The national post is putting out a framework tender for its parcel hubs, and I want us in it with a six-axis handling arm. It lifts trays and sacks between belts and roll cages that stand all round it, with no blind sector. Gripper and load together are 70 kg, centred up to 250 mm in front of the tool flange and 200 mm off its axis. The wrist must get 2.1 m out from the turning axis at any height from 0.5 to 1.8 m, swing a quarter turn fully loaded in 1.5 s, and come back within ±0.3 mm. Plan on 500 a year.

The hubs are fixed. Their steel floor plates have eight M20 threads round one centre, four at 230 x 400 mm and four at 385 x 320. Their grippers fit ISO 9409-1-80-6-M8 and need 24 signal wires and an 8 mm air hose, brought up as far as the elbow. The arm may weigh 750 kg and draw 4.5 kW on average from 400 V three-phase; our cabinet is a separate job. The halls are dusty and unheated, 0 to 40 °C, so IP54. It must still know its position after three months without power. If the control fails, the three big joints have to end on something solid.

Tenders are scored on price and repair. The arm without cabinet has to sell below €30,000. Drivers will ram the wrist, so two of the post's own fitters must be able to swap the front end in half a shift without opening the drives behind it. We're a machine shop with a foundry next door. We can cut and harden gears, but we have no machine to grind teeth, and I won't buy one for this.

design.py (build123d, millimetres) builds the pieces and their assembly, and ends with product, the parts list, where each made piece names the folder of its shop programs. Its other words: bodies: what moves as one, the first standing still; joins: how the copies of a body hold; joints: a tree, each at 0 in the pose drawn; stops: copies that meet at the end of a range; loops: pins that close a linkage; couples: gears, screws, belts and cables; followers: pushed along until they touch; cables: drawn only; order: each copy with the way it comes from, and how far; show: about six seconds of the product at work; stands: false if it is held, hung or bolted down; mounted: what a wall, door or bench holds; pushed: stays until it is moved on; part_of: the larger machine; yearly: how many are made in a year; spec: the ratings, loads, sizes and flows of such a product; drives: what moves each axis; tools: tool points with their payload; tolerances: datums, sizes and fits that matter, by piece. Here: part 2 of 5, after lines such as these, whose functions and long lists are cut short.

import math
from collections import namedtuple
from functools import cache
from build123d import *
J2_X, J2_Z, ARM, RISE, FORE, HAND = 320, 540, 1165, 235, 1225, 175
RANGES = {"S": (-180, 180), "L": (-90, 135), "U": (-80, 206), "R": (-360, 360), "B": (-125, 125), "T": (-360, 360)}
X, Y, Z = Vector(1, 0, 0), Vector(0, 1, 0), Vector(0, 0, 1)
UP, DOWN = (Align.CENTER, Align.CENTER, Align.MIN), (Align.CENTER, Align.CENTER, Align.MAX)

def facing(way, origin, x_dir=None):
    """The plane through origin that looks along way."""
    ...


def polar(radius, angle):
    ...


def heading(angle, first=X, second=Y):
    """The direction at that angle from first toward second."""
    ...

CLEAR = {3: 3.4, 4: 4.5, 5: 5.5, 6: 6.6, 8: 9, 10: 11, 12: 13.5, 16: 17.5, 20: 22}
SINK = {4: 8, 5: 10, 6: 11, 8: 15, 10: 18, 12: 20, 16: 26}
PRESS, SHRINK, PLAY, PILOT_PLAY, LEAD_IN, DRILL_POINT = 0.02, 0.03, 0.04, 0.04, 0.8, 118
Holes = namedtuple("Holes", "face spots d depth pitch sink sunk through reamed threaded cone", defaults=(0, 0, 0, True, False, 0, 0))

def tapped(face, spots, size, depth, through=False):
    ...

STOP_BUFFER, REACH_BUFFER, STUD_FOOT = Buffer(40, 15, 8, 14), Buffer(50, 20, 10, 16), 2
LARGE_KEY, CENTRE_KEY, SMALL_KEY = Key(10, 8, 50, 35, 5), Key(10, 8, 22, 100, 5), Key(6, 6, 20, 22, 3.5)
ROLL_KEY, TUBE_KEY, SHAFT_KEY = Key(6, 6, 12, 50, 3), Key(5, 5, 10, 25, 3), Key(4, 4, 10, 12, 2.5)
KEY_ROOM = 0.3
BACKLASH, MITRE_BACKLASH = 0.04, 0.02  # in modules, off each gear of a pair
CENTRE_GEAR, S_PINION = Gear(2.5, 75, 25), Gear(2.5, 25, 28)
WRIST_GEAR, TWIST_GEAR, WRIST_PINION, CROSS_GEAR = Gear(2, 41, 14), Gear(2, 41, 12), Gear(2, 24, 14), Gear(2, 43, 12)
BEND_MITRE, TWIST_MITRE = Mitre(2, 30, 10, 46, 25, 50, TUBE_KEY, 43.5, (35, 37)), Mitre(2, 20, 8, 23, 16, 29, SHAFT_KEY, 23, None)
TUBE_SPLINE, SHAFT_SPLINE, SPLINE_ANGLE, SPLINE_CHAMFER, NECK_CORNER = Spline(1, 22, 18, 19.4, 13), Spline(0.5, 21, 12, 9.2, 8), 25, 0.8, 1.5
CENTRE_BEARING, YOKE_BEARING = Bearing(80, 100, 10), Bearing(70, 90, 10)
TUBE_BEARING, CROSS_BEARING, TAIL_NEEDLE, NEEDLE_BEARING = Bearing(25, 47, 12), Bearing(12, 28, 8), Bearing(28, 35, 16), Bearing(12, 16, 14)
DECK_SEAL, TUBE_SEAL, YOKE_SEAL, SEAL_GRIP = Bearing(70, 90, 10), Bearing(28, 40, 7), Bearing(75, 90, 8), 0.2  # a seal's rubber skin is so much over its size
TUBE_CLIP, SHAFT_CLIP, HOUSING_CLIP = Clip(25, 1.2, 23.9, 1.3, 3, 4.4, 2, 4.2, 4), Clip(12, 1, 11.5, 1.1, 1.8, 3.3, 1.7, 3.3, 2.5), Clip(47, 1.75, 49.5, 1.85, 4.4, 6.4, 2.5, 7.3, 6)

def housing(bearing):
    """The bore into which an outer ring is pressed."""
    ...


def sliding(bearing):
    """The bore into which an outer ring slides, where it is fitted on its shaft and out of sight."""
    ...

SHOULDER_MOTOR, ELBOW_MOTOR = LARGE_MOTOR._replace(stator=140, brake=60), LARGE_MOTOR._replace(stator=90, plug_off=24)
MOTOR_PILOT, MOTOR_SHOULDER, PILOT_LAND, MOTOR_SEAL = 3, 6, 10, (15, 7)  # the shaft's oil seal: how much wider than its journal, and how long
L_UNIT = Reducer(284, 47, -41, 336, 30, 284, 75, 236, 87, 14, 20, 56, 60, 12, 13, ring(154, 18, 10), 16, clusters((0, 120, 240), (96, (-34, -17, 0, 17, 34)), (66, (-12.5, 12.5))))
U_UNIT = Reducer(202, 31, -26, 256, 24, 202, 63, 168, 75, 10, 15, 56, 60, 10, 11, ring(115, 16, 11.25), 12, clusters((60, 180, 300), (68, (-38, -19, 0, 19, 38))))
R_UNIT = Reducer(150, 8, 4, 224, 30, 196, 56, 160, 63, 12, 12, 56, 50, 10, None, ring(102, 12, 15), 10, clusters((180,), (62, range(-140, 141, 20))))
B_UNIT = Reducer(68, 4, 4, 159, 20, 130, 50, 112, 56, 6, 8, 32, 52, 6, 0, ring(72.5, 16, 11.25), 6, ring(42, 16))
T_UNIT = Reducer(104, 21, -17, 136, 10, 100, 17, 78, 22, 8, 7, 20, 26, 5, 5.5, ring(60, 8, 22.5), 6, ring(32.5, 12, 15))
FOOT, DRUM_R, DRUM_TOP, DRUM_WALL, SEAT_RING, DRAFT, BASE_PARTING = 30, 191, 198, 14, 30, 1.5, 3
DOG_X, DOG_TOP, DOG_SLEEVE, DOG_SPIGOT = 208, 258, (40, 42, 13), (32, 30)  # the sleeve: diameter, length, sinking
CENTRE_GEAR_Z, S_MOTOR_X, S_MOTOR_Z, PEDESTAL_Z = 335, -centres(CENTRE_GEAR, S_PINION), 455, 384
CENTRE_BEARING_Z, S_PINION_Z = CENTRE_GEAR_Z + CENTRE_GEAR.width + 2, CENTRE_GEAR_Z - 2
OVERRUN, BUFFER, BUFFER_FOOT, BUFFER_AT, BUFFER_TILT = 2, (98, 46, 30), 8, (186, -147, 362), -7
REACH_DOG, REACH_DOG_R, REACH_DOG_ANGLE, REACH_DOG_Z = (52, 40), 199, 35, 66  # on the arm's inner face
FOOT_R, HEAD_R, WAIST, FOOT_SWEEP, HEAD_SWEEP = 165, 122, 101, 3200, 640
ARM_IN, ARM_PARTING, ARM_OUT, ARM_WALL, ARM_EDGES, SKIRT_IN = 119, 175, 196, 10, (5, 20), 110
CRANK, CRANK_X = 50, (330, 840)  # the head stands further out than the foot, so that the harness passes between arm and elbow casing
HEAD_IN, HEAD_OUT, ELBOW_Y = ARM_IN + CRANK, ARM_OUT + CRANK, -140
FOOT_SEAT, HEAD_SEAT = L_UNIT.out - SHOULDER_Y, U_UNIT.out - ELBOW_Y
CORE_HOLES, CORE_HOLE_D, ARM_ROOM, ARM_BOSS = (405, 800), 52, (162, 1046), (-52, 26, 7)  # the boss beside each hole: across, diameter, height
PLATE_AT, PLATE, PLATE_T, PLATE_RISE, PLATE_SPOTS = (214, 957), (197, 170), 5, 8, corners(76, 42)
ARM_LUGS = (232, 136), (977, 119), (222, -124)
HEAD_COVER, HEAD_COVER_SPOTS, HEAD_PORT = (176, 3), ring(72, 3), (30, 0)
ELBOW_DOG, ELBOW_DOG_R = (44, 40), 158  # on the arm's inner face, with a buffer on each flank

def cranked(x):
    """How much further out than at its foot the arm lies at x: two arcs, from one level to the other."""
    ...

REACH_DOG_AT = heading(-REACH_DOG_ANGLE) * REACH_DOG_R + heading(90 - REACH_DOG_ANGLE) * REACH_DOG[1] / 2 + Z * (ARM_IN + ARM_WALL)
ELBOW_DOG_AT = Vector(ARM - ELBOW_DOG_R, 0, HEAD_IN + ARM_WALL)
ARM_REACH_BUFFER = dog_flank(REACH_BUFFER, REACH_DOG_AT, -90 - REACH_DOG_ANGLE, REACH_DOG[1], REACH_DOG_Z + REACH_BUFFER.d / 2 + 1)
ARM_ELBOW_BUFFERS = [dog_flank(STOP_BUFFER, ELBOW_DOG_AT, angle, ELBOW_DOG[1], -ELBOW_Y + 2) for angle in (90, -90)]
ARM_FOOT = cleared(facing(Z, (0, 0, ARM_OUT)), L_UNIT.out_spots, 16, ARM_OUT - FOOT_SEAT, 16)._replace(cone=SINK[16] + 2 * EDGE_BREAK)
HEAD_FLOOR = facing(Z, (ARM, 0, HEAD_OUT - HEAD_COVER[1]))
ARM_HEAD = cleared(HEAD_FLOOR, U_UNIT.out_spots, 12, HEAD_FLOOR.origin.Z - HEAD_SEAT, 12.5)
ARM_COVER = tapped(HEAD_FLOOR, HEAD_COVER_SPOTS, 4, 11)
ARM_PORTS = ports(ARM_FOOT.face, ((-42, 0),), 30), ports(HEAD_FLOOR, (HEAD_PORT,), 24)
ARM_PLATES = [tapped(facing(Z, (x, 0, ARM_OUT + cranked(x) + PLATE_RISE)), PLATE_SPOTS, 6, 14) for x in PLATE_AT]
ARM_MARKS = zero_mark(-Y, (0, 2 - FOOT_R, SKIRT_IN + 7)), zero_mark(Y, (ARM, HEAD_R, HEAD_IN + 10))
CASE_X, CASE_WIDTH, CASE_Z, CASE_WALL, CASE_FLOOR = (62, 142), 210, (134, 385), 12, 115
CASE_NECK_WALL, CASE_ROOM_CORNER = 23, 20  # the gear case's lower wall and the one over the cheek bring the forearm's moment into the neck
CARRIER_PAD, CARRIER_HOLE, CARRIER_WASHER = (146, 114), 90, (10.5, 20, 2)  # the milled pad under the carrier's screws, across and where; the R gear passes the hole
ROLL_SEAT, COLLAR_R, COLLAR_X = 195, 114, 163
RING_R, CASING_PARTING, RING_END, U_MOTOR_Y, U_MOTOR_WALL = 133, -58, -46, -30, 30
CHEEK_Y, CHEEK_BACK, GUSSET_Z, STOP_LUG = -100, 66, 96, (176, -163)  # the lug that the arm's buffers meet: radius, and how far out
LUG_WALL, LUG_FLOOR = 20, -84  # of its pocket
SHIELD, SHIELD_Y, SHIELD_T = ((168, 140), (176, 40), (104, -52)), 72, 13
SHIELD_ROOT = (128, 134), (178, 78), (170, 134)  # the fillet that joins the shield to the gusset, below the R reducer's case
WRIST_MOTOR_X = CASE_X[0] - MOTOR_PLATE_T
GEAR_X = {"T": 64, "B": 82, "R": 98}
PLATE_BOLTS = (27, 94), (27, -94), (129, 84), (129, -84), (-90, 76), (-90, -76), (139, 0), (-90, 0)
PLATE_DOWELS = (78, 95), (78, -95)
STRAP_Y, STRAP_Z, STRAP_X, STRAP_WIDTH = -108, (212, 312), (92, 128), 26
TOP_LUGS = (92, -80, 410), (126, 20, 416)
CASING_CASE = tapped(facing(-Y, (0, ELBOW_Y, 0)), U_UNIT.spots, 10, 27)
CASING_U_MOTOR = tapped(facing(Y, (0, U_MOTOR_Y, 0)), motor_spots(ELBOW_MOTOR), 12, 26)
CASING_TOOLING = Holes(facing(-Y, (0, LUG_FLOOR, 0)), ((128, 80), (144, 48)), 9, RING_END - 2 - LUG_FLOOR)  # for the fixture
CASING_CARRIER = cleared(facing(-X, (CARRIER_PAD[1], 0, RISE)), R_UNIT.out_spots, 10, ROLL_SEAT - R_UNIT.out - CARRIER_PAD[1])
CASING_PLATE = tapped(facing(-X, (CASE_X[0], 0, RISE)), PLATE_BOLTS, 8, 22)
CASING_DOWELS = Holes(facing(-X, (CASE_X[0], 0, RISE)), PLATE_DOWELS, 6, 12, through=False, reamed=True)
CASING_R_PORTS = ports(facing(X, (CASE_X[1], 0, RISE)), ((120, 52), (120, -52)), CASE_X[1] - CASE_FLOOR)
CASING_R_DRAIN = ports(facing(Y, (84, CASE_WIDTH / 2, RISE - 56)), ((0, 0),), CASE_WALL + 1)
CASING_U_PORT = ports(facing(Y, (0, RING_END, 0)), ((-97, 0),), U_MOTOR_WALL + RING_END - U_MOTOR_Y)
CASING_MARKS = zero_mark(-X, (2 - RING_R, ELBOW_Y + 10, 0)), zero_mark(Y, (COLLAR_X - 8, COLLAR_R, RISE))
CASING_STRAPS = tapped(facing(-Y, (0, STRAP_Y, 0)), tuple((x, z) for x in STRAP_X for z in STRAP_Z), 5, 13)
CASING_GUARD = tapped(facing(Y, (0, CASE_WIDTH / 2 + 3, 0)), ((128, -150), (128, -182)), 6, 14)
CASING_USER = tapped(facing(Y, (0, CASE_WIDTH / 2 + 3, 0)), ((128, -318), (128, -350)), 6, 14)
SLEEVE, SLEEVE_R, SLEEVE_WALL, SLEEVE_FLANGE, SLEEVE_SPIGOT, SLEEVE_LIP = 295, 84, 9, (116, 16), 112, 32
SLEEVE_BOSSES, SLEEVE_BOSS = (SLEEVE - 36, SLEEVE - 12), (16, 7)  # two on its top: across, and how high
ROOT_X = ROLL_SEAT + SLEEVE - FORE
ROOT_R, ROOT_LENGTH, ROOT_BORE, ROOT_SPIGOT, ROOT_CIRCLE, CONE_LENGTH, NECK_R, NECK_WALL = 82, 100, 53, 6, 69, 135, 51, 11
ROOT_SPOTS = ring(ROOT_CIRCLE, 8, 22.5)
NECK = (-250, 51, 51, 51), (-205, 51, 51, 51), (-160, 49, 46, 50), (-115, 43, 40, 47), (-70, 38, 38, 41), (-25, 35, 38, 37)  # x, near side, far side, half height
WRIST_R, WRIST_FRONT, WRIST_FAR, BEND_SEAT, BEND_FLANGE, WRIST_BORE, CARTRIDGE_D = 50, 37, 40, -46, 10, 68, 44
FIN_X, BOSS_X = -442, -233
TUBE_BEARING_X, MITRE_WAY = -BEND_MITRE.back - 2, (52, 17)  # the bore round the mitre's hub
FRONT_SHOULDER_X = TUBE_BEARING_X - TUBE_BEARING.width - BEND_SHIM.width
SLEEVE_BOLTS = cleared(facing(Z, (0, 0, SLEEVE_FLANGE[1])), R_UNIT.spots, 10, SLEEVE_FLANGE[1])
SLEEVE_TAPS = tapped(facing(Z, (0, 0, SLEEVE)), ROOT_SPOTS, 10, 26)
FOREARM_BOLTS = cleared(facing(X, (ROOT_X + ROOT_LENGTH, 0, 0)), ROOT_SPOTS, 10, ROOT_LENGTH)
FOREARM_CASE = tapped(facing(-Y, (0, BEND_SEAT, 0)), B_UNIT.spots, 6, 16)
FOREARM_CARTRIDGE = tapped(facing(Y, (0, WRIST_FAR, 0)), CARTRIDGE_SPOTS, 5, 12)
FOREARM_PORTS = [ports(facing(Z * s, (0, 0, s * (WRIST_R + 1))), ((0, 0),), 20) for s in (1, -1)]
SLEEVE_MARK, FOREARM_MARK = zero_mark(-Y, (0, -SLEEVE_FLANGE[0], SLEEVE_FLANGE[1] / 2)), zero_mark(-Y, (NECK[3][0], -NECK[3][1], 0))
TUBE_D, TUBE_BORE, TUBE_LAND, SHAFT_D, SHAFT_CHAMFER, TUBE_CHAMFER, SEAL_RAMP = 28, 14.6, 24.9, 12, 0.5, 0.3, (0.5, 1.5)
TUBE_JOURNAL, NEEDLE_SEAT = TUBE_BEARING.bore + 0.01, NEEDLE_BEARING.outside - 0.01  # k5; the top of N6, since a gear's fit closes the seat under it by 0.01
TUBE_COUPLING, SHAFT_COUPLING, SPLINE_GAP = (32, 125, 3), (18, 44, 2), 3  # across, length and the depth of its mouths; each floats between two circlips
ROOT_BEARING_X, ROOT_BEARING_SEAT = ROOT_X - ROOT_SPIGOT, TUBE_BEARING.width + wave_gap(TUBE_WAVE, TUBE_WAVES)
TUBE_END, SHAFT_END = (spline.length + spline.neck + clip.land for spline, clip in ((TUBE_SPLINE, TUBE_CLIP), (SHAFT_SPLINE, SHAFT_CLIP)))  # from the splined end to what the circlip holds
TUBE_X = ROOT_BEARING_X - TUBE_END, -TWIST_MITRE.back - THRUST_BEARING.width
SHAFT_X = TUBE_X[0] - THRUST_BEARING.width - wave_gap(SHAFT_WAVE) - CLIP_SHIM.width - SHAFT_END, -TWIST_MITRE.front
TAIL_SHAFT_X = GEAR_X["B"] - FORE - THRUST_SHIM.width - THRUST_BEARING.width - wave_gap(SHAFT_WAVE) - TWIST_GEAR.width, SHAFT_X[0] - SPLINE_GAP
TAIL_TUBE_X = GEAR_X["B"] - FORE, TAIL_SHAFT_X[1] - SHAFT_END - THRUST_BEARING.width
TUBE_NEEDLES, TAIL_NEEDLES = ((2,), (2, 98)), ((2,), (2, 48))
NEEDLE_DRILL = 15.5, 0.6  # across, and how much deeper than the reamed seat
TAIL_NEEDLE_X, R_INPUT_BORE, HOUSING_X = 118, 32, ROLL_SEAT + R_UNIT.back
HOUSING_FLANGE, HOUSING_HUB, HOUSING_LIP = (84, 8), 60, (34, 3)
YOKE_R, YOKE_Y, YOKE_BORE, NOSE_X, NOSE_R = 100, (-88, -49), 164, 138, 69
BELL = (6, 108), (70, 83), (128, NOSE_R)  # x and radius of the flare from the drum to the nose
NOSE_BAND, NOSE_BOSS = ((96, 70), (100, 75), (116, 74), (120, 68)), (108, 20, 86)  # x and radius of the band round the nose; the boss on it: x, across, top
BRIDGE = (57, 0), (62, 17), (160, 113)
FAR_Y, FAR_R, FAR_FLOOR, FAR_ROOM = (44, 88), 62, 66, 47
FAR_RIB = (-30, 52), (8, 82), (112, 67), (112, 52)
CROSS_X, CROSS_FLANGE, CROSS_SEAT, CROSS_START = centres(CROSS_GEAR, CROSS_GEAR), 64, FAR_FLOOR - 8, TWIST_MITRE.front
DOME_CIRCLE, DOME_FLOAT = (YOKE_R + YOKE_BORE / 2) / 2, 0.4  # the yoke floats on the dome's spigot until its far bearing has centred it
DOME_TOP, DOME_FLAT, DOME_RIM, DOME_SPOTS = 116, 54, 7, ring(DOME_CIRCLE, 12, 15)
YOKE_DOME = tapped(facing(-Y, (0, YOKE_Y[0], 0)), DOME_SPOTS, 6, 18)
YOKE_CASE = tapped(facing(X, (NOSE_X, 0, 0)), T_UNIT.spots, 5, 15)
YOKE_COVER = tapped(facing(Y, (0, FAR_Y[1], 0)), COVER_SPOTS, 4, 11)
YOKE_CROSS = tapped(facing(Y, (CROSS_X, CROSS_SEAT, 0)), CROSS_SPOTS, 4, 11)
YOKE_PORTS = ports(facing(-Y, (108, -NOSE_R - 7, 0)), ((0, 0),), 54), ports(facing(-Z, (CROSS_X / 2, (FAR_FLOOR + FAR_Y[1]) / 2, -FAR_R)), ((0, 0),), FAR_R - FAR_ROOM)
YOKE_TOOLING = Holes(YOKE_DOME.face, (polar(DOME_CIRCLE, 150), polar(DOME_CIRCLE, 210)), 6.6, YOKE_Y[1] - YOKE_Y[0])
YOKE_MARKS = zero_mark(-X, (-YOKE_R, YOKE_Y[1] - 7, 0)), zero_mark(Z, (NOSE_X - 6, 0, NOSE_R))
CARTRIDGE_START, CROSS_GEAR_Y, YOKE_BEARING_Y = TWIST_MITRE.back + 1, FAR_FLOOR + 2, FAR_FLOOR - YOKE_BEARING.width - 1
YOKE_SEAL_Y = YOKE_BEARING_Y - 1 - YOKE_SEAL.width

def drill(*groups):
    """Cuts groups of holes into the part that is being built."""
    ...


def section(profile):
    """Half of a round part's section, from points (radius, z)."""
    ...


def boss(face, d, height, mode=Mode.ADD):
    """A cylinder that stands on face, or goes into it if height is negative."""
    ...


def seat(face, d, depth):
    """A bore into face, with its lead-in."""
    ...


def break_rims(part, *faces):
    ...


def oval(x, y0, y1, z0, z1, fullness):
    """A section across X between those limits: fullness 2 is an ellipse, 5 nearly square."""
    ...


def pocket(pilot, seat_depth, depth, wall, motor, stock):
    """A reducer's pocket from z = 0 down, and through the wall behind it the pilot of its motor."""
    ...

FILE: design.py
def arm_outline(inset=0):
    """The lower arm seen along its axes: two round ends, swept into a straight waist."""
    foot_x = math.sqrt((FOOT_R + FOOT_SWEEP) ** 2 - (WAIST + FOOT_SWEEP) ** 2)
    head_x = math.sqrt((HEAD_R + HEAD_SWEEP) ** 2 - (WAIST + HEAD_SWEEP) ** 2)
    at_foot = Vector(foot_x, WAIST + FOOT_SWEEP).normalized() * (FOOT_R - inset)
    at_head = Vector(ARM, 0) + Vector(-head_x, WAIST + HEAD_SWEEP).normalized() * (HEAD_R - inset)
    with BuildSketch() as outline:
        with BuildLine():
            for s in (1, -1):
                waist = Line((foot_x, s * (WAIST - inset)), (ARM - head_x, s * (WAIST - inset)))
                TangentArc(waist @ 0, (at_foot.X, s * at_foot.Y), tangent=-X)
                TangentArc(waist @ 1, (at_head.X, s * at_head.Y), tangent=X)
            ThreePointArc(at_foot, (inset - FOOT_R, 0), (at_foot.X, -at_foot.Y))
            ThreePointArc(at_head, (ARM + HEAD_R - inset, 0), (at_head.X, -at_head.Y))
        make_face()
    return outline.sketch


def arm_side(inset=0):
    """The lower arm seen from the front: level at both ends, and cranked between them."""
    x0, x1, ends = *CRANK_X, (-FOOT_R - 10, ARM + HEAD_R + 10)
    with BuildSketch(Plane.XZ) as side:
        with BuildLine():
            for z in (ARM_IN + inset, ARM_OUT - inset):
                for x, end, level, way in ((x0, ends[0], z, X), (x1, ends[1], z + CRANK, -X)):
                    Line((end, level), (x, level))
                    TangentArc((x, level), ((x0 + x1) / 2, z + CRANK / 2), tangent=way)
            for end, lift in zip(ends, (0, CRANK)):
                Line((end, ARM_IN + inset + lift), (end, ARM_OUT - inset + lift))
        make_face()
    return side.sketch


def arm_rim(body, level):
    """The edges between the arm's flanks and the cranked face that starts at that level."""
    on_face = lambda edge: all(abs(point.Z - cranked(point.X) - level) < 0.1 for point in edge.positions((0, 0.5, 1)))
    return body.edges().filter_by(on_face).filter_by(Axis.Y, reverse=True)


def arm_lug_levels(x):
    """The inner and the outer face of the lug at x, which straddles the parting."""
    return [ARM_PARTING + height for height in ((-3, 26) if cranked(x) else (-26, 3))]


def arm_skin(stock=0):
    with BuildPart() as arm:
        loft([Pos(0, 0, z) * arm_outline(abs(z - ARM_PARTING) * math.tan(math.radians(DRAFT))) for z in (ARM_IN - 1, ARM_PARTING, HEAD_OUT + 1)], ruled=True)
        extrude(arm_side(), FOOT_R + 10, both=True, mode=Mode.INTERSECT)
        for level, radius in zip((ARM_IN, ARM_OUT), ARM_EDGES):
            fillet(arm_rim(arm, level), radius)
        revolve(section([(0, SKIRT_IN), (FOOT_R - 5, SKIRT_IN), (FOOT_R - 2.3, SKIRT_IN + 3), (FOOT_R - 1.8, ARM_IN + 12), (0, ARM_IN + 12)]), Axis.Z)
        for plate in ARM_PLATES:
            for dx in (PLATE_SPOTS[0][0], -PLATE_SPOTS[0][0]):
                with BuildSketch(plate.face.offset(-PLATE_RISE - 1)):
                    with Locations((dx, 0)):
                        SlotCenterToCenter(2 * PLATE_SPOTS[0][1], 26, rotation=90)
                extrude(amount=PLATE_RISE + stock + 1, taper=6)
        for x, y in ARM_LUGS:
            with BuildSketch(Plane.XY.offset(ARM_PARTING), mode=Mode.PRIVATE) as lug:
                with Locations((x, y - math.copysign(14, y))):
                    SlotCenterToCenter(28, 36, rotation=90)
            for z in arm_lug_levels(x):
                extrude(lug.sketch, abs(z - ARM_PARTING), dir=Z * math.copysign(1, z - ARM_PARTING), taper=3)
        for x in CORE_HOLES:
            with Locations((x, ARM_BOSS[0], ARM_OUT + cranked(x) - 2)):
                Cone(ARM_BOSS[1] / 2, ARM_BOSS[1] / 2 - 4, ARM_BOSS[2] + 2, align=UP)
        for root, size, angle, end in arm_dogs():
            with BuildSketch(facing(Z, root, heading(angle))):
                RectangleRounded(*size, 2.5)
            extrude(amount=end - root.Z, taper=DRAFT)
        with Locations(HEAD_FLOOR):
            Cone(HEAD_COVER[0] / 2 + 1, HEAD_COVER[0] / 2 + 2, 2 * HEAD_COVER[1], align=UP, mode=Mode.SUBTRACT)
        add(arm_cups(stock), mode=Mode.SUBTRACT)
    return arm.part


def arm_dogs():
    """Root, size, angle and far end of the dogs of the L and U stops."""
    return (REACH_DOG_AT, REACH_DOG, -REACH_DOG_ANGLE, REACH_DOG_Z), (ELBOW_DOG_AT, ELBOW_DOG, 0, ARM_ELBOW_BUFFERS[0].face.origin.Z - STOP_BUFFER.d / 2 - 1)


def arm_cups(stock):
    return [arm_cup(L_UNIT, FOOT_SEAT, SKIRT_IN, stock), Pos(ARM, 0) * arm_cup(U_UNIT, HEAD_SEAT, HEAD_IN, stock)]


def arm_cup(unit, z, skirt, stock):
    """The hollow in which a reducer's output seats."""
    room, pilot, hub = unit.nose_d / 2 + 4, unit.out_d / 2 - stock, unit.out_d * 0.22
    with BuildPart() as cup:
        revolve(section([(0, skirt - 1), (room + 2, skirt - 1), (room, z - 10), (room, z - 5 - stock), (pilot, z - 5 - stock), (pilot, z - stock), (hub, z - stock), (hub - 2, z + 6), (0, z + 6)]), Axis.Z)
    return cup.part


def arm_room():
    """What the lower arm's core leaves open; a rib from wall to wall stands behind each dog."""
    with BuildPart() as room:
        extrude(Pos(0, 0, ARM_IN) * arm_outline(ARM_WALL + 1), HEAD_OUT - ARM_IN, dir=Z)
        extrude(arm_side(ARM_WALL), FOOT_R + 10, both=True, mode=Mode.INTERSECT)
        fillet(arm_rim(room, ARM_IN + ARM_WALL) + arm_rim(room, ARM_OUT - ARM_WALL), ARM_EDGES[1] - ARM_WALL + 2)
        for x, keep in zip(ARM_ROOM, (Keep.TOP, Keep.BOTTOM)):
            split(bisect_by=Plane.YZ.offset(x), keep=keep)
        with BuildSketch(Plane.XY.offset(ARM_IN)):
            with Locations((ARM, 0)):
                Circle(HEAD_R - ARM_WALL)
            with Locations((ARM_ROOM[1], 0)):
                SlotOverall(2 * (ARM_ROOM[1] - ELBOW_DOG_AT.X) + ELBOW_DOG[0] + 12, ELBOW_DOG[1])
            with Locations((REACH_DOG_AT.X, REACH_DOG_AT.Y - 16)):
                Circle(REACH_DOG[0])
        extrude(amount=HEAD_OUT - ARM_IN, mode=Mode.SUBTRACT)
        with Locations(*((x, 0, ARM_IN + cranked(x) - 4) for x in CORE_HOLES)):
            Cylinder(CORE_HOLE_D / 2, ARM_OUT - ARM_IN + 8, align=UP)
    return room.part


@cache
def make_lower_arm():
    with BuildPart() as arm:
        add(arm_skin())
        break_rims(arm, *(plate.face for plate in ARM_PLATES))
        add(arm_room(), mode=Mode.SUBTRACT)
        seat(facing(-Z, (0, 0, FOOT_SEAT - 5)), L_UNIT.out_d, 2)
        seat(facing(-Z, (ARM, 0, HEAD_SEAT - 5)), U_UNIT.out_d, 2)
        drill(ARM_FOOT, ARM_HEAD, ARM_COVER, ARM_REACH_BUFFER, *ARM_ELBOW_BUFFERS, *ARM_PORTS, *ARM_PLATES, *ARM_MARKS)
    return arm.part


def case_outline(inset=0):
    """The gear case seen from behind; x is up from the forearm's axis."""
    with BuildSketch() as outline:
        with Locations((sum(CASE_Z) / 2 - RISE, 0)):
            RectangleRounded(CASE_Z[1] - CASE_Z[0] - 2 * inset, CASE_WIDTH - 2 * inset, 26 - inset)
    return outline.sketch


def cheek_side(inset=0):
    """The cheek that carries the gear case on the ring of the U reducer, as x and z."""
    (x0, z0), (x1, z1), (x2, z2) = SHIELD
    with BuildSketch() as side:
        with BuildLine():
            front = ThreePointArc((x2 - 3, z2), (x1 - 3, z1), (x0 - 3, z0))
            Polyline(front @ 1, (CASE_X[1] - 8, z0 + 28), (CHEEK_BACK, z0 + 28), (CHEEK_BACK, 0), front @ 0)
        make_face()
        Circle(RING_R - 2)
        fillet(side.vertices().filter_by(lambda v: abs(v.X - CHEEK_BACK) < 0.1).sort_by(Axis.Y)[0], 10)
    return side.sketch


def stop_lug_side(wall=0):
    """What the dog and its buffers leave free between the two ends of U, as x and z; or its pocket, inside flanks of that wall."""
    reach, (low, high) = ELBOW_DOG[1] / 2 + STOP_BUFFER.height + 0.5 + wall, RANGES["U"]
    with BuildSketch() as side:
        Circle(STOP_LUG[0] - wall / 2)
        Circle(RING_R - 10 + 0.85 * wall, mode=Mode.SUBTRACT)
        for arm, turn in ((-90 - low + OVERRUN, 90), (-90 - high - OVERRUN, -90)):
            with Locations(Pos(heading(arm + turn) * reach) * Rot(0, 0, arm + turn)):
                Rectangle(2 * STOP_LUG[0], 4 * STOP_LUG[0], align=(Align.MAX, Align.CENTER), mode=Mode.SUBTRACT)
        fillet(side.vertices().filter_by(lambda v: wall or math.hypot(v.X, v.Y) > RING_R), 6)
    return side.sketch


def shield_side():
    """The wall round the front of the U motor, as x and z."""
    (x0, z0), (x1, z1), (x2, z2) = SHIELD
    t = SHIELD_T + 5
    with BuildSketch() as side:
        with BuildLine():
            front = ThreePointArc((x2 + 2, z2 - 2), (x1 + 2, z1), (x0 + 2, z0 + 3))
            back = ThreePointArc((x0 + 2 - t, z0 + 3), (x1 + 2 - t, z1 + 2), (x2 + 2 - t / 2, z2 - 2 + t * 0.85))
            Line(front @ 1, back @ 0)
            Line(back @ 1, front @ 0)
        make_face()
    return side.sketch


def shield_root():
    with BuildSketch() as side:
        Polygon(*SHIELD_ROOT, align=None)
    return side.sketch


def casing_skin(stock=0):
    near, back, parting = CASING_CASE.face, CASING_PLATE.face, facing(-Y, (0, CASING_PARTING, 0))
    with BuildPart() as casing:
        # gear case and collar
        extrude(back.offset(stock) * case_outline(), CASE_X[1] - CASE_X[0] + stock, dir=X)
        fillet(casing.faces().sort_by(Axis.X)[-1].edges(), 9)
        with Locations(facing(X, (CASE_X[1] - 34, 0, RISE))):
            Cone(COLLAR_R - 12, COLLAR_R, 30, align=UP)
        boss(facing(X, (CASE_X[1] - 4, 0, RISE)), 2 * COLLAR_R, COLLAR_X - CASE_X[1] + 4)
        # the neck: cheek, shield, and a gusset under the gear case's whole width
        for side, ends in ((cheek_side(), (CHEEK_Y, RING_END - 2)), (stop_lug_side(), (STOP_LUG[1], RING_END - 4)), (shield_side(), (CASING_PARTING - 6, SHIELD_Y)), (shield_root(), (SHIELD_Y - 4,))):
            for y in ends:
                extrude(parting * side, abs(y - CASING_PARTING), dir=Y * (y - CASING_PARTING), taper=DRAFT)
        extrude(parting.offset(CASING_PARTING - STOP_LUG[1]) * stop_lug_side(LUG_WALL), LUG_FLOOR - STOP_LUG[1], dir=Y, taper=DRAFT, mode=Mode.SUBTRACT)
        for y, shift, z in ((CASING_PARTING, 1, GUSSET_Z - 2), (U_MOTOR_Y + 6, 2, GUSSET_Z), (SHIELD_Y - 2, 5, CASE_Z[0] - 6), (CASE_WIDTH / 2 - 24, 6, CASE_Z[0] + 2)):
            with BuildSketch(facing(-Y, (0, y, 0))):
                with Locations((CHEEK_BACK + shift, z)):
                    RectangleRounded(SHIELD[0][0] + 3 - CHEEK_BACK - 2 * shift - 31 * (y > SHIELD_Y), CASE_Z[0] + 11 - shift - z, 1, align=Align.MIN)
        loft(ruled=True)
        boss(facing(X, (COLLAR_X, 0, RISE)), 2 * SLEEVE_FLANGE[0] + 4, 30, Mode.SUBTRACT)
        # the ring of the U reducer, and the seat of its motor
        with Locations(near):
            Cone(U_UNIT.flange_d / 2 + 6, U_UNIT.flange_d / 2 + 7, 40, align=UP, mode=Mode.SUBTRACT)
            add(elbow_ring(stock))
        with BuildSketch(CASING_U_MOTOR.face.offset(-24)):
            RectangleRounded(ELBOW_MOTOR.square + 5, ELBOW_MOTOR.square + 5, 20)
        extrude(amount=24 + stock, taper=DRAFT)
        # pads and mounting lugs
        for z in STRAP_Z:
            with BuildSketch(CASING_STRAPS.face.offset(-14)):
                with Locations((sum(STRAP_X) / 2 - 2, z)):
                    SlotOverall(STRAP_X[1] - STRAP_X[0] + 27, STRAP_WIDTH + 1)
            extrude(amount=14 + stock, taper=DRAFT)
            with BuildSketch(CASING_STRAPS.face.offset(stock)):
                with Locations((STRAP_X[1] - 6, z)):
                    SlotCenterToCenter(36, STRAP_WIDTH + 4)
            extrude(amount=10, mode=Mode.SUBTRACT)
        for holes in (CASING_GUARD, CASING_USER):
            with BuildSketch(holes.face.offset(-20)):
                with Locations((holes.spots[0][0] - 2, (holes.spots[0][1] + holes.spots[1][1]) / 2)):
                    SlotOverall(55, 23, rotation=90)
            extrude(amount=20 + stock, taper=DRAFT)
        for x, y, z in TOP_LUGS:
            with Locations((x, y, CASE_Z[1] - 12)):
                Cone(19, 14, z - CASE_Z[1] + 12, align=UP)
    return casing.part


def gear_room(stock):
    with BuildPart() as room:
        with BuildSketch(CASING_PLATE.face.offset(stock)):
            with Locations((CASE_Z[0] + CASE_NECK_WALL - RISE, CASE_NECK_WALL - CASE_WIDTH / 2)):
                RectangleRounded(CASE_Z[1] - CASE_Z[0] - CASE_NECK_WALL - CASE_WALL, CASE_WIDTH - CASE_NECK_WALL - CASE_WALL, CASE_ROOM_CORNER, align=Align.MIN)
            with Locations(*PLATE_BOLTS, *PLATE_DOWELS):
                Circle(11, mode=Mode.SUBTRACT)
        extrude(amount=CASE_X[0] - CASE_FLOOR - stock)
        boss(CASING_CARRIER.face.offset(stock), CARRIER_PAD[0], -10, Mode.SUBTRACT)
    return room.part


def casing_rooms(stock=0):
    """For the wrist's gears, the R reducer and the U reducer"""
    return [gear_room(stock), facing(X, (ROLL_SEAT - R_UNIT.out, 0, RISE)) * roll_pocket(stock),
            CASING_CASE.face * pocket(U_UNIT.pilot, 14, U_MOTOR_Y - U_MOTOR_WALL - ELBOW_Y, U_MOTOR_WALL, ELBOW_MOTOR, stock)]


def elbow_ring(stock):
    depth = RING_END - ELBOW_Y
    with BuildPart() as drum:
        revolve(section([(0, stock), (RING_R - 5, stock), (RING_R - 4.5, -2), (RING_R - 2, -5), (RING_R, ELBOW_Y - CASING_PARTING), (RING_R - 4, 5 - depth), (RING_R - 12, -depth), (0, -depth)]), Axis.Z)
    return drum.part

def roll_pocket(stock):
    """Room for the R reducer's nose, and the seat of its carrier at z = 0."""
    nose, pilot = R_UNIT.nose_d / 2 + 3, R_UNIT.out_d / 2 - stock
    with BuildPart() as room:
        revolve(section([(0, -30), (CARRIER_HOLE / 2, -30), (CARRIER_HOLE / 2, stock), (pilot, stock), (pilot, 4 + stock), (nose, 4 + stock), (nose, 40), (0, 40)]), Axis.Z)
    return room.part


@cache
def make_elbow_casing():
    with BuildPart() as casing:
        add(casing_skin())
        break_rims(casing, CASING_PLATE.face, CASING_U_MOTOR.face, CASING_GUARD.face)
        add(casing_rooms(), mode=Mode.SUBTRACT)
        seat(CASING_CASE.face, U_UNIT.pilot, 2)
        seat(CASING_U_MOTOR.face, ELBOW_MOTOR.pilot, 2)
        seat(facing(X, (ROLL_SEAT - R_UNIT.out + 4, 0, RISE)), R_UNIT.out_d, 2)
        drill(CASING_CASE, CASING_TOOLING, CASING_U_MOTOR, CASING_CARRIER, CASING_PLATE, CASING_DOWELS, CASING_R_PORTS, CASING_R_DRAIN, CASING_U_PORT, CASING_STRAPS, CASING_GUARD, CASING_USER, *CASING_MARKS)
    return casing.part


def sleeve_skin(stock=0):
    flange, t = SLEEVE_FLANGE
    with BuildPart() as sleeve:
        with BuildSketch(Plane.XZ) as half:
            Polygon((0, -stock), (flange + stock, -stock), (flange + stock, t + stock), (SLEEVE_R + 8, t + stock), (SLEEVE_R + 8, t + 6), (SLEEVE_R + 1.5, t + 12), (SLEEVE_R, SLEEVE - 26), (SLEEVE_R + 2, SLEEVE - 20),
                    (SLEEVE_R + 2, SLEEVE + stock), (0, SLEEVE + stock), align=None)
            fillet(half.vertices().filter_by(lambda v: abs(v.Y - t - 12) < 0.1), 10)
        revolve(axis=Axis.Z)
        with Locations(*(facing(X, (SLEEVE_R - 2, 0, z)) for z in SLEEVE_BOSSES)):
            Cone(SLEEVE_BOSS[0] / 2 + 1, SLEEVE_BOSS[0] / 2 - 2, SLEEVE_BOSS[1] + 2, align=UP)
    return sleeve.part


def sleeve_room(stock=0, prints=0):
    pilot, spigot, inner = R_UNIT.pilot / 2 - stock, SLEEVE_SPIGOT / 2 - stock, SLEEVE_R - SLEEVE_WALL + 1
    with BuildPart() as room:
        revolve(section([(0, -stock - prints), (pilot, -stock - prints), (pilot, 10), (inner, 10), (inner, SLEEVE - SLEEVE_LIP - 16), (SLEEVE_SPIGOT / 2 + 2, SLEEVE - SLEEVE_LIP), (SLEEVE_SPIGOT / 2 + 2, SLEEVE - 12),
                         (spigot, SLEEVE - 12), (spigot, SLEEVE + stock + prints), (0, SLEEVE + stock + prints)]), Axis.Z)
    return room.part


@cache
def make_sleeve():
    with BuildPart() as sleeve:
        add(sleeve_skin())
        break_rims(sleeve, Plane.XY, SLEEVE_BOLTS.face, SLEEVE_TAPS.face)
        add(sleeve_room(), mode=Mode.SUBTRACT)
        seat(facing(-Z, (0, 0, 0)), R_UNIT.pilot, 2)
        seat(SLEEVE_TAPS.face, SLEEVE_SPIGOT, 2)
        drill(SLEEVE_BOLTS, SLEEVE_TAPS, SLEEVE_MARK)
    return sleeve.part


def neck_sections(wall=0):
    """The forearm from its cone to the wrist: round at first, then drawn in to pass between the yoke's cheeks."""
    start = ROOT_X + ROOT_LENGTH + CONE_LENGTH - 5
    rows = [(start + (NECK[0][0] - start) * k / 5, NECK_R, NECK_R, NECK_R) for k in range(5)] + list(NECK[:-2] if wall else NECK)
    return [oval(x, wall - near, far - wall, wall - high, high - wall, 2 + max(0, x - NECK[1][0]) / 130) for x, near, far, high in rows]


def bend_flange(stock):
    """The seat of the B reducer; its back slopes away from the parting for draft."""
    r, back = B_UNIT.flange_d / 2, BEND_SEAT + BEND_FLANGE
    with BuildPart() as flange:
        boss(FOREARM_CASE.face.offset(stock), 2 * r, -2 * BEND_FLANGE)
        with BuildSketch(Plane.YZ):
            Polygon((BEND_SEAT - 10, -r), (back, -r), (back + r * math.tan(math.radians(DRAFT)), 0), (back, r), (BEND_SEAT - 10, r), align=None)
        extrude(amount=r + 1, both=True, mode=Mode.INTERSECT)
    return flange.part


def forearm_fin():
    with BuildPart() as fin:
        with BuildSketch(Plane.XY.offset(NECK_R - 5)):
            with Locations((FIN_X, 0)):
                Rectangle(120, 29)
        extrude(amount=30, taper=2)
        with BuildSketch(Plane.XZ) as side:
            Polygon((FIN_X - 52, NECK_R - 4), (FIN_X + 46, NECK_R - 4), (FIN_X + 6, NECK_R + 21), (FIN_X - 14, NECK_R + 21), align=None)
            fillet(side.vertices().group_by(Axis.Y)[-1], 12)
        extrude(amount=20, both=True, mode=Mode.INTERSECT)
    return fin.part


def forearm_skin(stock=0):
    root, far = facing(X, (ROOT_X, 0, 0)), FOREARM_CARTRIDGE.face
    with BuildPart() as forearm:
        with Locations(root):
            add(forearm_root(stock))
        loft(neck_sections())
        with BuildSketch(root.offset(ROOT_LENGTH)):
            with PolarLocations(ROOT_CIRCLE + 10, len(ROOT_SPOTS), 180 / len(ROOT_SPOTS)):
                SlotCenterToCenter(20, 20)
        extrude(amount=CONE_LENGTH, mode=Mode.SUBTRACT)
        # head
        boss(far.offset(-3), 2 * WRIST_R, BEND_SEAT - WRIST_FAR + 6)
        boss(far.offset(stock), YOKE_BEARING.bore + 4, -8 - stock)
        boss(facing(X, (WRIST_FRONT, 0, 0)), WRIST_BORE + 10, -20)
        boss(facing(X, (WRIST_FRONT, 0, 0)), 3 * WRIST_R, WRIST_R, Mode.SUBTRACT)
        add(bend_flange(stock))
        # lugs for the user's lines
        add(forearm_fin())
        with Locations((BOSS_X, 0, NECK_R - 5)):
            Cone(16, 13, 24, align=UP)
        with Locations((ROOT_X + 32, 0, ROOT_R - 6)):
            Cone(13, 10, 22, align=UP)
        with BuildSketch(Plane.XY.offset(ROOT_R - 6)):
            with Locations((ROOT_X + 78, 0)):
                RectangleRounded(35, 21, 3)
        extrude(amount=13, taper=3)
    return forearm.part


def forearm_room(stock=0):
    with BuildPart() as room:
        loft(neck_sections(NECK_WALL))
        with Locations(facing(X, (ROOT_X, 0, 0))):
            add(forearm_bores(stock))
        boss(FOREARM_CASE.face.offset(10), WRIST_BORE - 2 * stock, -10 + BEND_SEAT)
        boss(FOREARM_CARTRIDGE.face.offset(10), CARTRIDGE_D - 2 * stock, -10 - WRIST_FAR)
    return room.part


def forearm_root(stock):
    spigot, cone = (SLEEVE_SPIGOT - PILOT_PLAY) / 2 + stock, ROOT_LENGTH + CONE_LENGTH
    with BuildPart() as root:
        revolve(section([(0, -ROOT_SPIGOT - stock), (spigot, -ROOT_SPIGOT - stock), (spigot, -stock), (ROOT_R - 3, -stock), (ROOT_R - 3, 13), (ROOT_R, 17), (ROOT_R, ROOT_LENGTH - 3), (ROOT_R - 3, ROOT_LENGTH + 1),
                         (NECK_R + 2, cone - 12), (NECK_R + 0.5, cone), (NECK_R - 3, cone + 8), (0, cone + 8)]), Axis.Z)
    return root.part


def forearm_bores(stock):
    """Along the forearm from its root: the root bearing's seat, the cone's room, the seats of the wrist's seal and front bearing with a cast lead-in, and the gear room."""
    bearing, seal, shoulder = sliding(TUBE_BEARING) / 2 - stock, housing(TUBE_SEAL) / 2 - stock, ROOT_BEARING_SEAT - ROOT_SPIGOT - stock
    width, cone, front = TUBE_BEARING_X - FRONT_SHOULDER_X, ROOT_LENGTH + CONE_LENGTH, TUBE_BEARING_X - ROOT_X
    gears, hub, floor, step = WRIST_BORE / 2 - stock, MITRE_WAY[0] / 2, front - width - TUBE_SEAL.width - 1 + stock, front + MITRE_WAY[1] + stock
    with BuildPart() as room:
        revolve(section([(0, -20), (bearing, -20), (bearing, shoulder), (19, shoulder), (19, 16), (ROOT_BORE - 8, 18), (ROOT_BORE, 26), (ROOT_BORE, ROOT_LENGTH),
                         (NECK_R - NECK_WALL + 0.5, cone - 25), (NECK_R - NECK_WALL + 0.5, cone), (20, cone + 10), (20, front - 85), (30, front - 72), (27, front - 38), (16, front - 27), (16, floor),
                         (seal, floor), (seal, front - width + stock), (bearing, front - width + stock), (bearing, front - stock), (hub, front - stock + hub - bearing), (hub, step), (gears, step), (gears, 60 - ROOT_X), (0, 60 - ROOT_X)]), Axis.Z)
    return room.part


@cache
def make_forearm():
    with BuildPart() as forearm:
        add(forearm_skin())
        add(forearm_room(), mode=Mode.SUBTRACT)
        seat(facing(-X, (ROOT_BEARING_X, 0, 0)), sliding(TUBE_BEARING), 2)
        boss(facing(X, (FRONT_SHOULDER_X, 0, 0)), TUBE_SEAL.outside + 0.5, -LEAD_IN, Mode.SUBTRACT)  # a bored step leads the seal in
        seat(FOREARM_CASE.face, WRIST_BORE, 2)
        seat(FOREARM_CARTRIDGE.face, CARTRIDGE_D, 2)
        drill(FOREARM_BOLTS, FOREARM_CASE, FOREARM_CARTRIDGE, FOREARM_MARK, *FOREARM_PORTS)
    return forearm.part


def cheek_outline(radius):
    with BuildSketch() as outline:
        with Locations((CROSS_X / 2, 0)):
            SlotCenterToCenter(CROSS_X, 2 * radius)
        split(bisect_by=Plane.YZ.offset(NOSE_X - 1), keep=Keep.BOTTOM)
    return outline.sketch


def yoke_skin(stock=0):
    near, far = YOKE_DOME.face, YOKE_COVER.face
    (x0, _), (x1, z1), (x2, z2) = BRIDGE
    with BuildPart() as yoke:
        with BuildSketch():
            with BuildLine():
                flare = ThreePointArc(*BELL)
                Polyline(flare @ 1, (NOSE_X + stock, NOSE_R), (NOSE_X + stock, 0), (BELL[0][0], 0), flare @ 0)
            make_face()
        revolve(axis=Axis.X)
        with BuildSketch():
            Polygon(*NOSE_BAND[::-1], align=None)
        revolve(axis=Axis.X)
        with Locations((NOSE_BOSS[0], 0, NOSE_R)):
            Cone(NOSE_BOSS[1] / 2 + 2, NOSE_BOSS[1] / 2 - 1, NOSE_BOSS[2] - NOSE_R, align=UP)
        split(bisect_by=near.offset(-3), keep=Keep.BOTTOM)
        split(bisect_by=far.offset(-5), keep=Keep.BOTTOM)
        boss(YOKE_PORTS[0].face, 20, -12)
        # the gap in which the forearm's head swings
        with BuildSketch(facing(-Y, (0, FAR_Y[1], 0))):
            with BuildLine():
                ThreePointArc((x1, z1), (x0, 0), (x1, -z1))
                Polyline((x1, -z1), (x2, -z2), (-YOKE_R, -z2), (-YOKE_R, z2), (x2, z2), (x1, z1))
            make_face()
        extrude(amount=FAR_Y[1] - YOKE_Y[1], mode=Mode.SUBTRACT)
        boss(near.offset(stock), 2 * YOKE_R, YOKE_Y[0] - YOKE_Y[1] - stock)
        extrude(far.offset(stock) * cheek_outline(FAR_R), FAR_Y[1] - FAR_Y[0] + stock, dir=-Y)
        with BuildSketch(facing(-Y, (0, FAR_Y[1] - 6, 0))) as rib:
            Polygon(*FAR_RIB[::-1], align=None)
            fillet(rib.vertices().sort_by(Axis.Y)[-1], 30)
        extrude(amount=FAR_Y[1] - FAR_Y[0] - 8)
    return yoke.part


def yoke_rooms(stock=0):
    """For the B reducer, the gears in the far cheek and the T reducer"""
    near, far, nose, floor, cross = YOKE_DOME.face, YOKE_COVER.face, YOKE_CASE.face, facing(Y, (0, FAR_FLOOR + 10, 0)), facing(Y, (CROSS_X, FAR_FLOOR + 10, 0))
    with BuildPart() as drum:
        boss(near.offset(10), YOKE_BORE - 2 * stock, -20)
        boss(near.offset(-10), YOKE_BORE + 2, YOKE_Y[0] + 10 - BEND_SEAT - BEND_FLANGE - 6)
    with BuildPart() as gears:
        extrude(far.offset(10) * cheek_outline(FAR_ROOM), FAR_Y[1] - FAR_FLOOR + 10 - stock, dir=-Y)
        boss(floor, sliding(YOKE_BEARING) - 2 * stock, YOKE_SEAL_Y - floor.origin.Y + stock)
        boss(floor, YOKE_BEARING.outside - 6, FAR_Y[0] - 6 - floor.origin.Y)
        boss(cross, CROSS_FLANGE + 1 - 2 * stock, CROSS_SEAT - FAR_FLOOR - 10 + stock)
        boss(cross, CARTRIDGE_D - 2 * stock, CARTRIDGE_START - FAR_FLOOR - 11)
    with BuildPart() as twist:
        boss(facing(Y, (CROSS_X, CARTRIDGE_START - 1, 0)), CARTRIDGE_D + 2, -40)
        boss(nose.offset(10), T_UNIT.pilot - 2 * stock, -10 - T_UNIT.back - 1 + stock)
        boss(nose, 50, CROSS_X - NOSE_X)
    return [drum.part, gears.part, twist.part]


@cache
def make_wrist_yoke():
    with BuildPart() as yoke:
        add(yoke_skin())
        break_rims(yoke, YOKE_DOME.face, YOKE_COVER.face, YOKE_CASE.face)
        add(yoke_rooms(), mode=Mode.SUBTRACT)
        seat(YOKE_DOME.face, YOKE_BORE, 2)
        seat(YOKE_CASE.face, T_UNIT.pilot, 2)
        seat(facing(Y, (0, FAR_FLOOR, 0)), sliding(YOKE_BEARING), 2)
        drill(YOKE_DOME, YOKE_CASE, YOKE_COVER, YOKE_CROSS, YOKE_TOOLING, *YOKE_PORTS, *YOKE_MARKS)
    return yoke.part


# ================================================================ gears and shafts
def half_tooth(module, teeth, angle, thinned, radius):
    """Half the angle (radians) of an involute tooth at that radius."""
    pitch = module * teeth / 2
    involute = lambda r: math.tan(a := math.acos(min(pitch * math.cos(math.radians(angle)) / r, 1))) - a
    return (math.pi * module / 2 - thinned) / (2 * pitch) + involute(pitch) - involute(radius)


def flank(module, teeth, backlash):
    """Radius and half angle of a gear's tooth of 20 degrees, at its root and at three points of its involute."""
    pitch = module * teeth / 2
    base, root, tip = pitch * math.cos(math.radians(20)), pitch - 1.25 * module, pitch + module
    half = lambda r: half_tooth(module, teeth, 20, backlash * module, r)
    start = max(base, root + 0.3 * module)
    return (root, half(start) + 0.12 * module / root), *((r, half(r)) for r in (start, (start + tip) / 2, tip))


def spline_flank(spline, inner=False):
    """The same for a spline's tooth, or for the space that it takes in its coupling."""
    radii = (spline.module * (spline.teeth / 2 + rise) for rise in ((-0.1, 0.1, 0.6, 1.15) if inner else (-1.25, -0.9, 0, 1.1)))
    return tuple((r, half_tooth(spline.module, spline.teeth, SPLINE_ANGLE, PLAY / 2 * (-1 if inner else 1), r)) for r in radii)


def spline_radius(spline, inner=False):
    """Of the tips of its teeth."""
    return spline.module * (spline.teeth + (0 if inner else 2)) / 2


@cache
def teeth_outline(rows, teeth):
    """So many teeth of that flank, the first one on +x."""
    step = 360 / teeth
    rise, fall, then = ([polar(r, centre + s * math.degrees(a)) for r, a in rows] for centre, s in ((0, -1), (0, 1), (step, -1)))
    with BuildLine() as tooth:
        Line(*rise[:2])
        ThreePointArc(*rise[1:])
        RadiusArc(rise[3], fall[3], -rows[3][0])
        ThreePointArc(*fall[:0:-1])
        Polyline(fall[1], fall[0], then[0])
    return Face(Wire([edge.rotate(Axis.Z, k * step) for k in range(teeth) for edge in tooth.edges()]))


def keyway_top(key):
    return key.shaft / 2 - key.seat + key.height + KEY_ROOM


def keyed_bore(key, d, z0, z1):
    """A bore with its keyway on +x."""
    with Locations((0, 0, z0)):
        Cylinder(d / 2, z1 - z0, align=UP, mode=Mode.SUBTRACT)
        Box(keyway_top(key), key.width + PRESS, z1 - z0, align=(Align.MIN, Align.CENTER, Align.MIN), mode=Mode.SUBTRACT)


def key_seat(key, z, angle=0):
    """Where a key lies in a shaft along z: x runs along the shaft, z outward from the seat's floor."""
    out = Vector(*polar(1, angle))
    return Plane(out * (key.shaft / 2 - key.seat) + Z * z, x_dir=Z, z_dir=out)


def key_shape(key):
    with BuildPart() as body:
        with BuildSketch():
            SlotOverall(key.length, key.width)
        extrude(amount=key.height)
    return body.part


def cut_key_seat(key, z, angle=0):
    with Locations(key_seat(key, z, angle)):
        add(key_shape(key._replace(width=key.width - PRESS)), mode=Mode.SUBTRACT)


def gear_bore(d, length):
    return [(d / 2 + LEAD_IN, 0), (d / 2, LEAD_IN), (d / 2, length - LEAD_IN), (d / 2 + LEAD_IN, length)]


def spur(gear, key, bore, hub_d=0, hub=0, holes=()):
    """A gear with its hub from z = 0 and its teeth beyond."""
    length = hub + gear.width
    with BuildPart() as way:
        revolve(section([(0, 0), *gear_bore(bore, length), (0, length)]), Axis.Z)
        Box(keyway_top(key), key.width + PRESS, length, align=(Align.MIN, Align.CENTER, Align.MIN))
    with BuildPart() as wheel:
        extrude(Plane.XY.offset(hub) * teeth_outline(flank(gear.module, gear.teeth, BACKLASH), gear.teeth), gear.width, dir=Z)
        if hub:
            Cylinder(hub_d / 2, hub, align=UP)
        add(way.part, mode=Mode.SUBTRACT)
        drill(*holes)
    return wheel.part


# In a wrist pinion's hub, one set screw bears on the key and one, square to it, on the shaft; SET_TIPS are their distances from the axis.
PINION_HUB, SET_SCREW, SET_SCREW_AT = 36, (5, 5), 9
SET_TIPS = keyway_top(SMALL_KEY) - KEY_ROOM, SMALL_KEY.shaft / 2
SET_HOLES = [tapped(facing(way, way * PINION_HUB / 2 + Z * SET_SCREW_AT), ((0, 0),), SET_SCREW[0], PINION_HUB / 2 - tip + 0.5, True) for way, tip in zip((X, Y), SET_TIPS)]


def pinion_blank(axis):
    return WRIST_PINION, SMALL_KEY, SMALL_KEY.shaft + PRESS, PINION_HUB, GEAR_X[axis] - WRIST_MOTOR_X - MOTOR_SHOULDER


GEARS = {
    "Centre gear": (CENTRE_GEAR, CENTRE_KEY, CENTRE_KEY.shaft - 3 * PRESS),
    "S pinion": (S_PINION, LARGE_KEY, LARGE_KEY.shaft + PRESS, 52, S_MOTOR_Z - MOTOR_SHOULDER - S_PINION_Z - S_PINION.width),
    "R pinion": pinion_blank("R"),
    "B pinion": pinion_blank("B"),
    "T pinion": pinion_blank("T"),
    "R gear": (WRIST_GEAR, ROLL_KEY, ROLL_KEY.shaft - SHRINK),
    "B gear": (WRIST_GEAR, TUBE_KEY, TUBE_JOURNAL - PRESS),
    "T gear": (TWIST_GEAR, SHAFT_KEY, SHAFT_KEY.shaft - PRESS),
    "Cross gear": (CROSS_GEAR, SHAFT_KEY, SHAFT_KEY.shaft - PRESS),
}


def make_centre_gear():
    return spur(*GEARS["Centre gear"])


def make_s_pinion():
    return spur(*GEARS["S pinion"])


def make_r_pinion():
    return spur(*GEARS["R pinion"], SET_HOLES)


def make_b_pinion():
    return spur(*GEARS["B pinion"], SET_HOLES)


def make_t_pinion():
    return spur(*GEARS["T pinion"], SET_HOLES)


def make_r_gear():
    return spur(*GEARS["R gear"])


def make_b_gear():
    return spur(*GEARS["B gear"])


def make_t_gear():
    return spur(*GEARS["T gear"])


@cache
def make_cross_gear():
    return spur(*GEARS["Cross gear"])


def end_hole(z, way):
    return tapped(facing(Z * way, (0, 0, z)), ((0, 0),), 5, 15)


# A cross shaft ends short of its gear's face, so that its end screw draws gears, spacers and inner rings tight against its head.
CROSS_HEAD, CROSS_SHORT = (16, 2), 0.5
CROSS_LENGTH = CROSS_GEAR_Y + CROSS_GEAR.width - CROSS_SHORT - CROSS_START
CROSS_KEYS, CROSS_END = (TWIST_MITRE.key_at - CROSS_START, CROSS_LENGTH - CROSS_GEAR.width / 2), end_hole(CROSS_LENGTH, 1)

# Tubes and shafts start with their splines at z = 0, and carry a gear at their other end.
TUBE_LENGTH, SHAFT_LENGTH, TAIL_TUBE_LENGTH, TAIL_SHAFT_LENGTH = (x1 - x0 for x0, x1 in (TUBE_X, SHAFT_X, TAIL_TUBE_X, TAIL_SHAFT_X))
FRONT_BEARING_X, TAIL_BEARING_X = TUBE_BEARING_X - TUBE_BEARING.width, HOUSING_X + HOUSING_LIP[1] - FORE
TAIL_JOURNAL = TAIL_TUBE_X[1] - TAIL_BEARING_X - TUBE_BEARING.width
# shoulders: where its full diameter starts and ends; grooves: where each circlip's groove starts
Tube = namedtuple("Tube", "length shoulders grooves key_at needles")
DRIVE_TUBE = Tube(TUBE_LENGTH, (TUBE_END + TUBE_BEARING.width, FRONT_BEARING_X - TUBE_X[0]), (TUBE_END - TUBE_CLIP.slot, -BEND_MITRE.recess[1] - TUBE_X[0]), -BEND_MITRE.key_at - TUBE_X[0], TUBE_NEEDLES)
TAIL_TUBE = Tube(TAIL_TUBE_LENGTH, (TAIL_JOURNAL + TUBE_BEARING.width, TAIL_TUBE_LENGTH - WRIST_GEAR.width), (TUBE_END - TUBE_CLIP.slot, TAIL_JOURNAL - TUBE_CLIP.slot), TAIL_TUBE_LENGTH - WRIST_GEAR.width / 2, TAIL_NEEDLES)
Shaft = namedtuple("Shaft", "length key_at")
DRIVE_SHAFT, TAIL_SHAFT = Shaft(SHAFT_LENGTH, -TWIST_MITRE.key_at - SHAFT_X[0]), Shaft(TAIL_SHAFT_LENGTH, TAIL_SHAFT_LENGTH - TWIST_GEAR.width / 2)


def spline_blank(spline, d):
    """The outside of a splined end before its neck is turned, up to the diameter behind it."""
    tip, c, end = spline_radius(spline), SPLINE_CHAMFER * spline.module, spline.length + spline.neck
    return [(tip - c, 0), (tip, c), (tip, spline.length), (d / 2, end)]


@cache
def spline_room(spline):
    """What the hob and the neck take from it."""
    with BuildPart() as room:
        with BuildSketch(Plane.XZ):
            with Locations((spline.neck_d / 2, spline.length)):
                RectangleRounded(TUBE_D, spline.neck, NECK_CORNER, align=Align.MIN)
        revolve(axis=Axis.Z)
        with BuildSketch():
            Circle(TUBE_D)
            add(teeth_outline(spline_flank(spline), spline.teeth), mode=Mode.SUBTRACT)
        extrude(amount=spline.length + spline.neck / 2)
    return room.part


def cut_groove(clip, z):
    with Locations((0, 0, z)):
        add(sleeve_of(clip.groove, clip.d + 2, clip.slot), mode=Mode.SUBTRACT)


def tube_profile(tube):
    """The spline; a land under size, if the first journal lies far from it; that journal; the full diameter, with a ramp that leads the seal on; and the gear's journal."""
    journal, full, (start, end), c = TUBE_JOURNAL / 2, TUBE_D / 2, tube.shoulders, TUBE_CHAMFER
    seat = start - TUBE_BEARING.width - TUBE_CLIP.land
    land = [(TUBE_LAND / 2, seat)] * (seat > TUBE_END)
    return [*spline_blank(TUBE_SPLINE, TUBE_LAND), *land, (journal, seat + c), (journal, start), (full - SEAL_RAMP[0], start), (full, start + SEAL_RAMP[1]),
            (full, end), (journal, end), (journal, tube.length - c), (journal - c, tube.length)]


def needle_seats(tube):
    return [Holes(facing(Z * way, (0, 0, z)), ((0, 0),), NEEDLE_SEAT, depths[-1] + NEEDLE_BEARING.width, through=False, reamed=True, cone=NEEDLE_SEAT + LEAD_IN)
            for z, way, depths in zip((0, tube.length), (-1, 1), tube.needles)]


def splined_tube(tube):
    with BuildPart() as piece:
        revolve(section([(TUBE_BORE / 2, 0), *tube_profile(tube), (TUBE_BORE / 2, tube.length)]), Axis.Z)
        add(spline_room(TUBE_SPLINE), mode=Mode.SUBTRACT)
        for z in tube.grooves:
            cut_groove(TUBE_CLIP, z)
        drill(*needle_seats(tube), *(Holes(holes.face, holes.spots, NEEDLE_DRILL[0], holes.depth + NEEDLE_DRILL[1]) for holes in needle_seats(tube)))
        cut_key_seat(TUBE_KEY, tube.key_at)
    return piece.part


def shaft_profile(shaft):
    r, c = SHAFT_D / 2, SHAFT_CHAMFER
    return [*spline_blank(SHAFT_SPLINE, SHAFT_D), (r, shaft.length - c), (r - c, shaft.length)]


def splined_shaft(shaft):
    with BuildPart() as piece:
        revolve(section([(0, 0), *shaft_profile(shaft), (0, shaft.length)]), Axis.Z)
        add(spline_room(SHAFT_SPLINE), mode=Mode.SUBTRACT)
        cut_groove(SHAFT_CLIP, SHAFT_END - SHAFT_CLIP.slot)
        drill(end_hole(shaft.length, 1))
        cut_key_seat(SHAFT_KEY, shaft.key_at)
    return piece.part


def coupling_bore(spline, length, mouth):
    """Its mouths pass over the circlips' lands, and lead the splines in."""
    r, c = spline_radius(spline, True), 1.8 * spline.module
    return [(r + c, 0), (r + c, mouth), (r, mouth + c), (r, length - mouth - c), (r + c, length - mouth), (r + c, length)]


def coupling(spline, d, length, mouth):
    with BuildPart() as muff:
        revolve(section([(d / 2 - LEAD_IN, 0), (d / 2, LEAD_IN), (d / 2, length - LEAD_IN), (d / 2 - LEAD_IN, length), *coupling_bore(spline, length, mouth)[::-1]]), Axis.Z)
        extrude(teeth_outline(spline_flank(spline, True), spline.teeth), length, dir=Z, mode=Mode.SUBTRACT)
    return muff.part


def make_drive_tube():
    return splined_tube(DRIVE_TUBE)


def make_tail_tube():
    return splined_tube(TAIL_TUBE)


def make_drive_shaft():
    return splined_shaft(DRIVE_SHAFT)


def make_tail_shaft():
    return splined_shaft(TAIL_SHAFT)


def make_tube_coupling():
    return coupling(TUBE_SPLINE, *TUBE_COUPLING)


def make_shaft_coupling():
    return coupling(SHAFT_SPLINE, *SHAFT_COUPLING)


@cache
def make_cross_shaft():
    with BuildPart() as shaft:
        Cylinder(SHAFT_D / 2, CROSS_LENGTH, align=UP)
        chamfer(shaft.edges().sort_by(Axis.Z)[-1], SHAFT_CHAMFER)
        boss(Plane.XY, CROSS_HEAD[0], -CROSS_HEAD[1])
        drill(CROSS_END)
        for z in CROSS_KEYS:
            cut_key_seat(SHAFT_KEY, z)
    return shaft.part


# ================================================================ turned pieces: outside and bore, each as (radius, z) with z rising
def cartridge_bore():
    """The bearing at the mitre is pressed against its shoulder; the other one's outer ring floats."""
    fast, free, way, width, c = (CROSS_BEARING.outside - PRESS / 2) / 2, sliding(CROSS_BEARING) / 2, CROSS_BEARING.outside / 2 - 2, CROSS_BEARING.width, 0.5
    return [(fast + c, CARTRIDGE_START), (fast, CARTRIDGE_START + c), (fast, CARTRIDGE_START + width), (way, CARTRIDGE_START + width),
            (way, FAR_FLOOR - width - 0.3), (free, FAR_FLOOR - width - 0.3), (free, FAR_FLOOR - c), (free + c, FAR_FLOOR)]


def cartridge_outside(flange_d, seat_z, shoulder=()):
    """shoulder: diameter and z of the step on which a bearing stops and a seal runs."""
    body, flange, c = (CARTRIDGE_D - PLAY) / 2, flange_d / 2, LEAD_IN
    step = [(shoulder[0] / 2 - 1.5, seat_z), (shoulder[0] / 2, seat_z + 4), (shoulder[0] / 2, shoulder[1]), (flange, shoulder[1])] if shoulder else [(flange, seat_z)]
    return [(body - c, CARTRIDGE_START), (body, CARTRIDGE_START + c), (body, seat_z), *step, (flange, FAR_FLOOR - c), (flange - c, FAR_FLOOR)]


def dog_profile():
    (d, length, sunk), spigot, end = DOG_SLEEVE, (DOG_SPIGOT[0] - PLAY) / 2, 1 - DOG_SPIGOT[1]
    return ([(spigot - LEAD_IN, end), (spigot, end + LEAD_IN), (spigot, 0), (d / 2, 0), (d / 2, length - 1), (d / 2 - 1, length)],
            [(CLEAR[12] / 2, end), (CLEAR[12] / 2, length - sunk), (SINK[12] / 2, length - sunk), (SINK[12] / 2, length)])


def dome_profile():
    face, rim, spigot, room, hub = B_UNIT.out - BEND_SEAT, -YOKE_Y[0], (YOKE_BORE - DOME_FLOAT) / 2, B_UNIT.nose_d / 2 + 3, B_UNIT.out_d / 2
    outside = [(spigot - LEAD_IN, rim - 5), (spigot, rim - 5 + LEAD_IN), (spigot, rim), (YOKE_R - 1, rim), (YOKE_R - 1, rim + DOME_RIM - 2), (YOKE_R - 4, rim + DOME_RIM + 1), (DOME_FLAT + 3, DOME_TOP - 3), (DOME_FLAT, DOME_TOP - 2.5), (DOME_FLAT - 1, DOME_TOP)]
    return outside, [(spigot - 5, rim - 5), (room, face - 5), (room, face - 4), (hub + LEAD_IN, face - 4), (hub, face - 4 + LEAD_IN), (hub, face), (0, face)]


def housing_profile():
    """A spigot that enters the R reducer and holds the seal; a flange; and the seat of the bearing, whose outer ring a circlip holds."""
    (flange, t), (lip, shoulder), c = HOUSING_FLANGE, HOUSING_LIP, LEAD_IN
    start, end, spigot, seal, race = -TUBE_SEAL.width - 0.5, shoulder + TUBE_BEARING.width + HOUSING_CLIP.land, (R_UNIT.mouth - PILOT_PLAY) / 2, housing(TUBE_SEAL) / 2, sliding(TUBE_BEARING) / 2
    return ([(spigot - c, start), (spigot, start + c), (spigot, 0), (flange / 2, 0), (flange / 2, t), (HOUSING_HUB / 2, t), (HOUSING_HUB / 2, end - c), (HOUSING_HUB / 2 - c, end)],
            [(seal + 0.5, start), (seal, start + 0.5), (seal, 0), (lip / 2, 0), (lip / 2, shoulder - 1), (TUBE_SEAL.outside / 2, shoulder - 1), (TUBE_SEAL.outside / 2, shoulder), (race, shoulder), (race, end - c), (race + c, end)])


HOUSING_GROOVE = HOUSING_LIP[1] + TUBE_BEARING.width
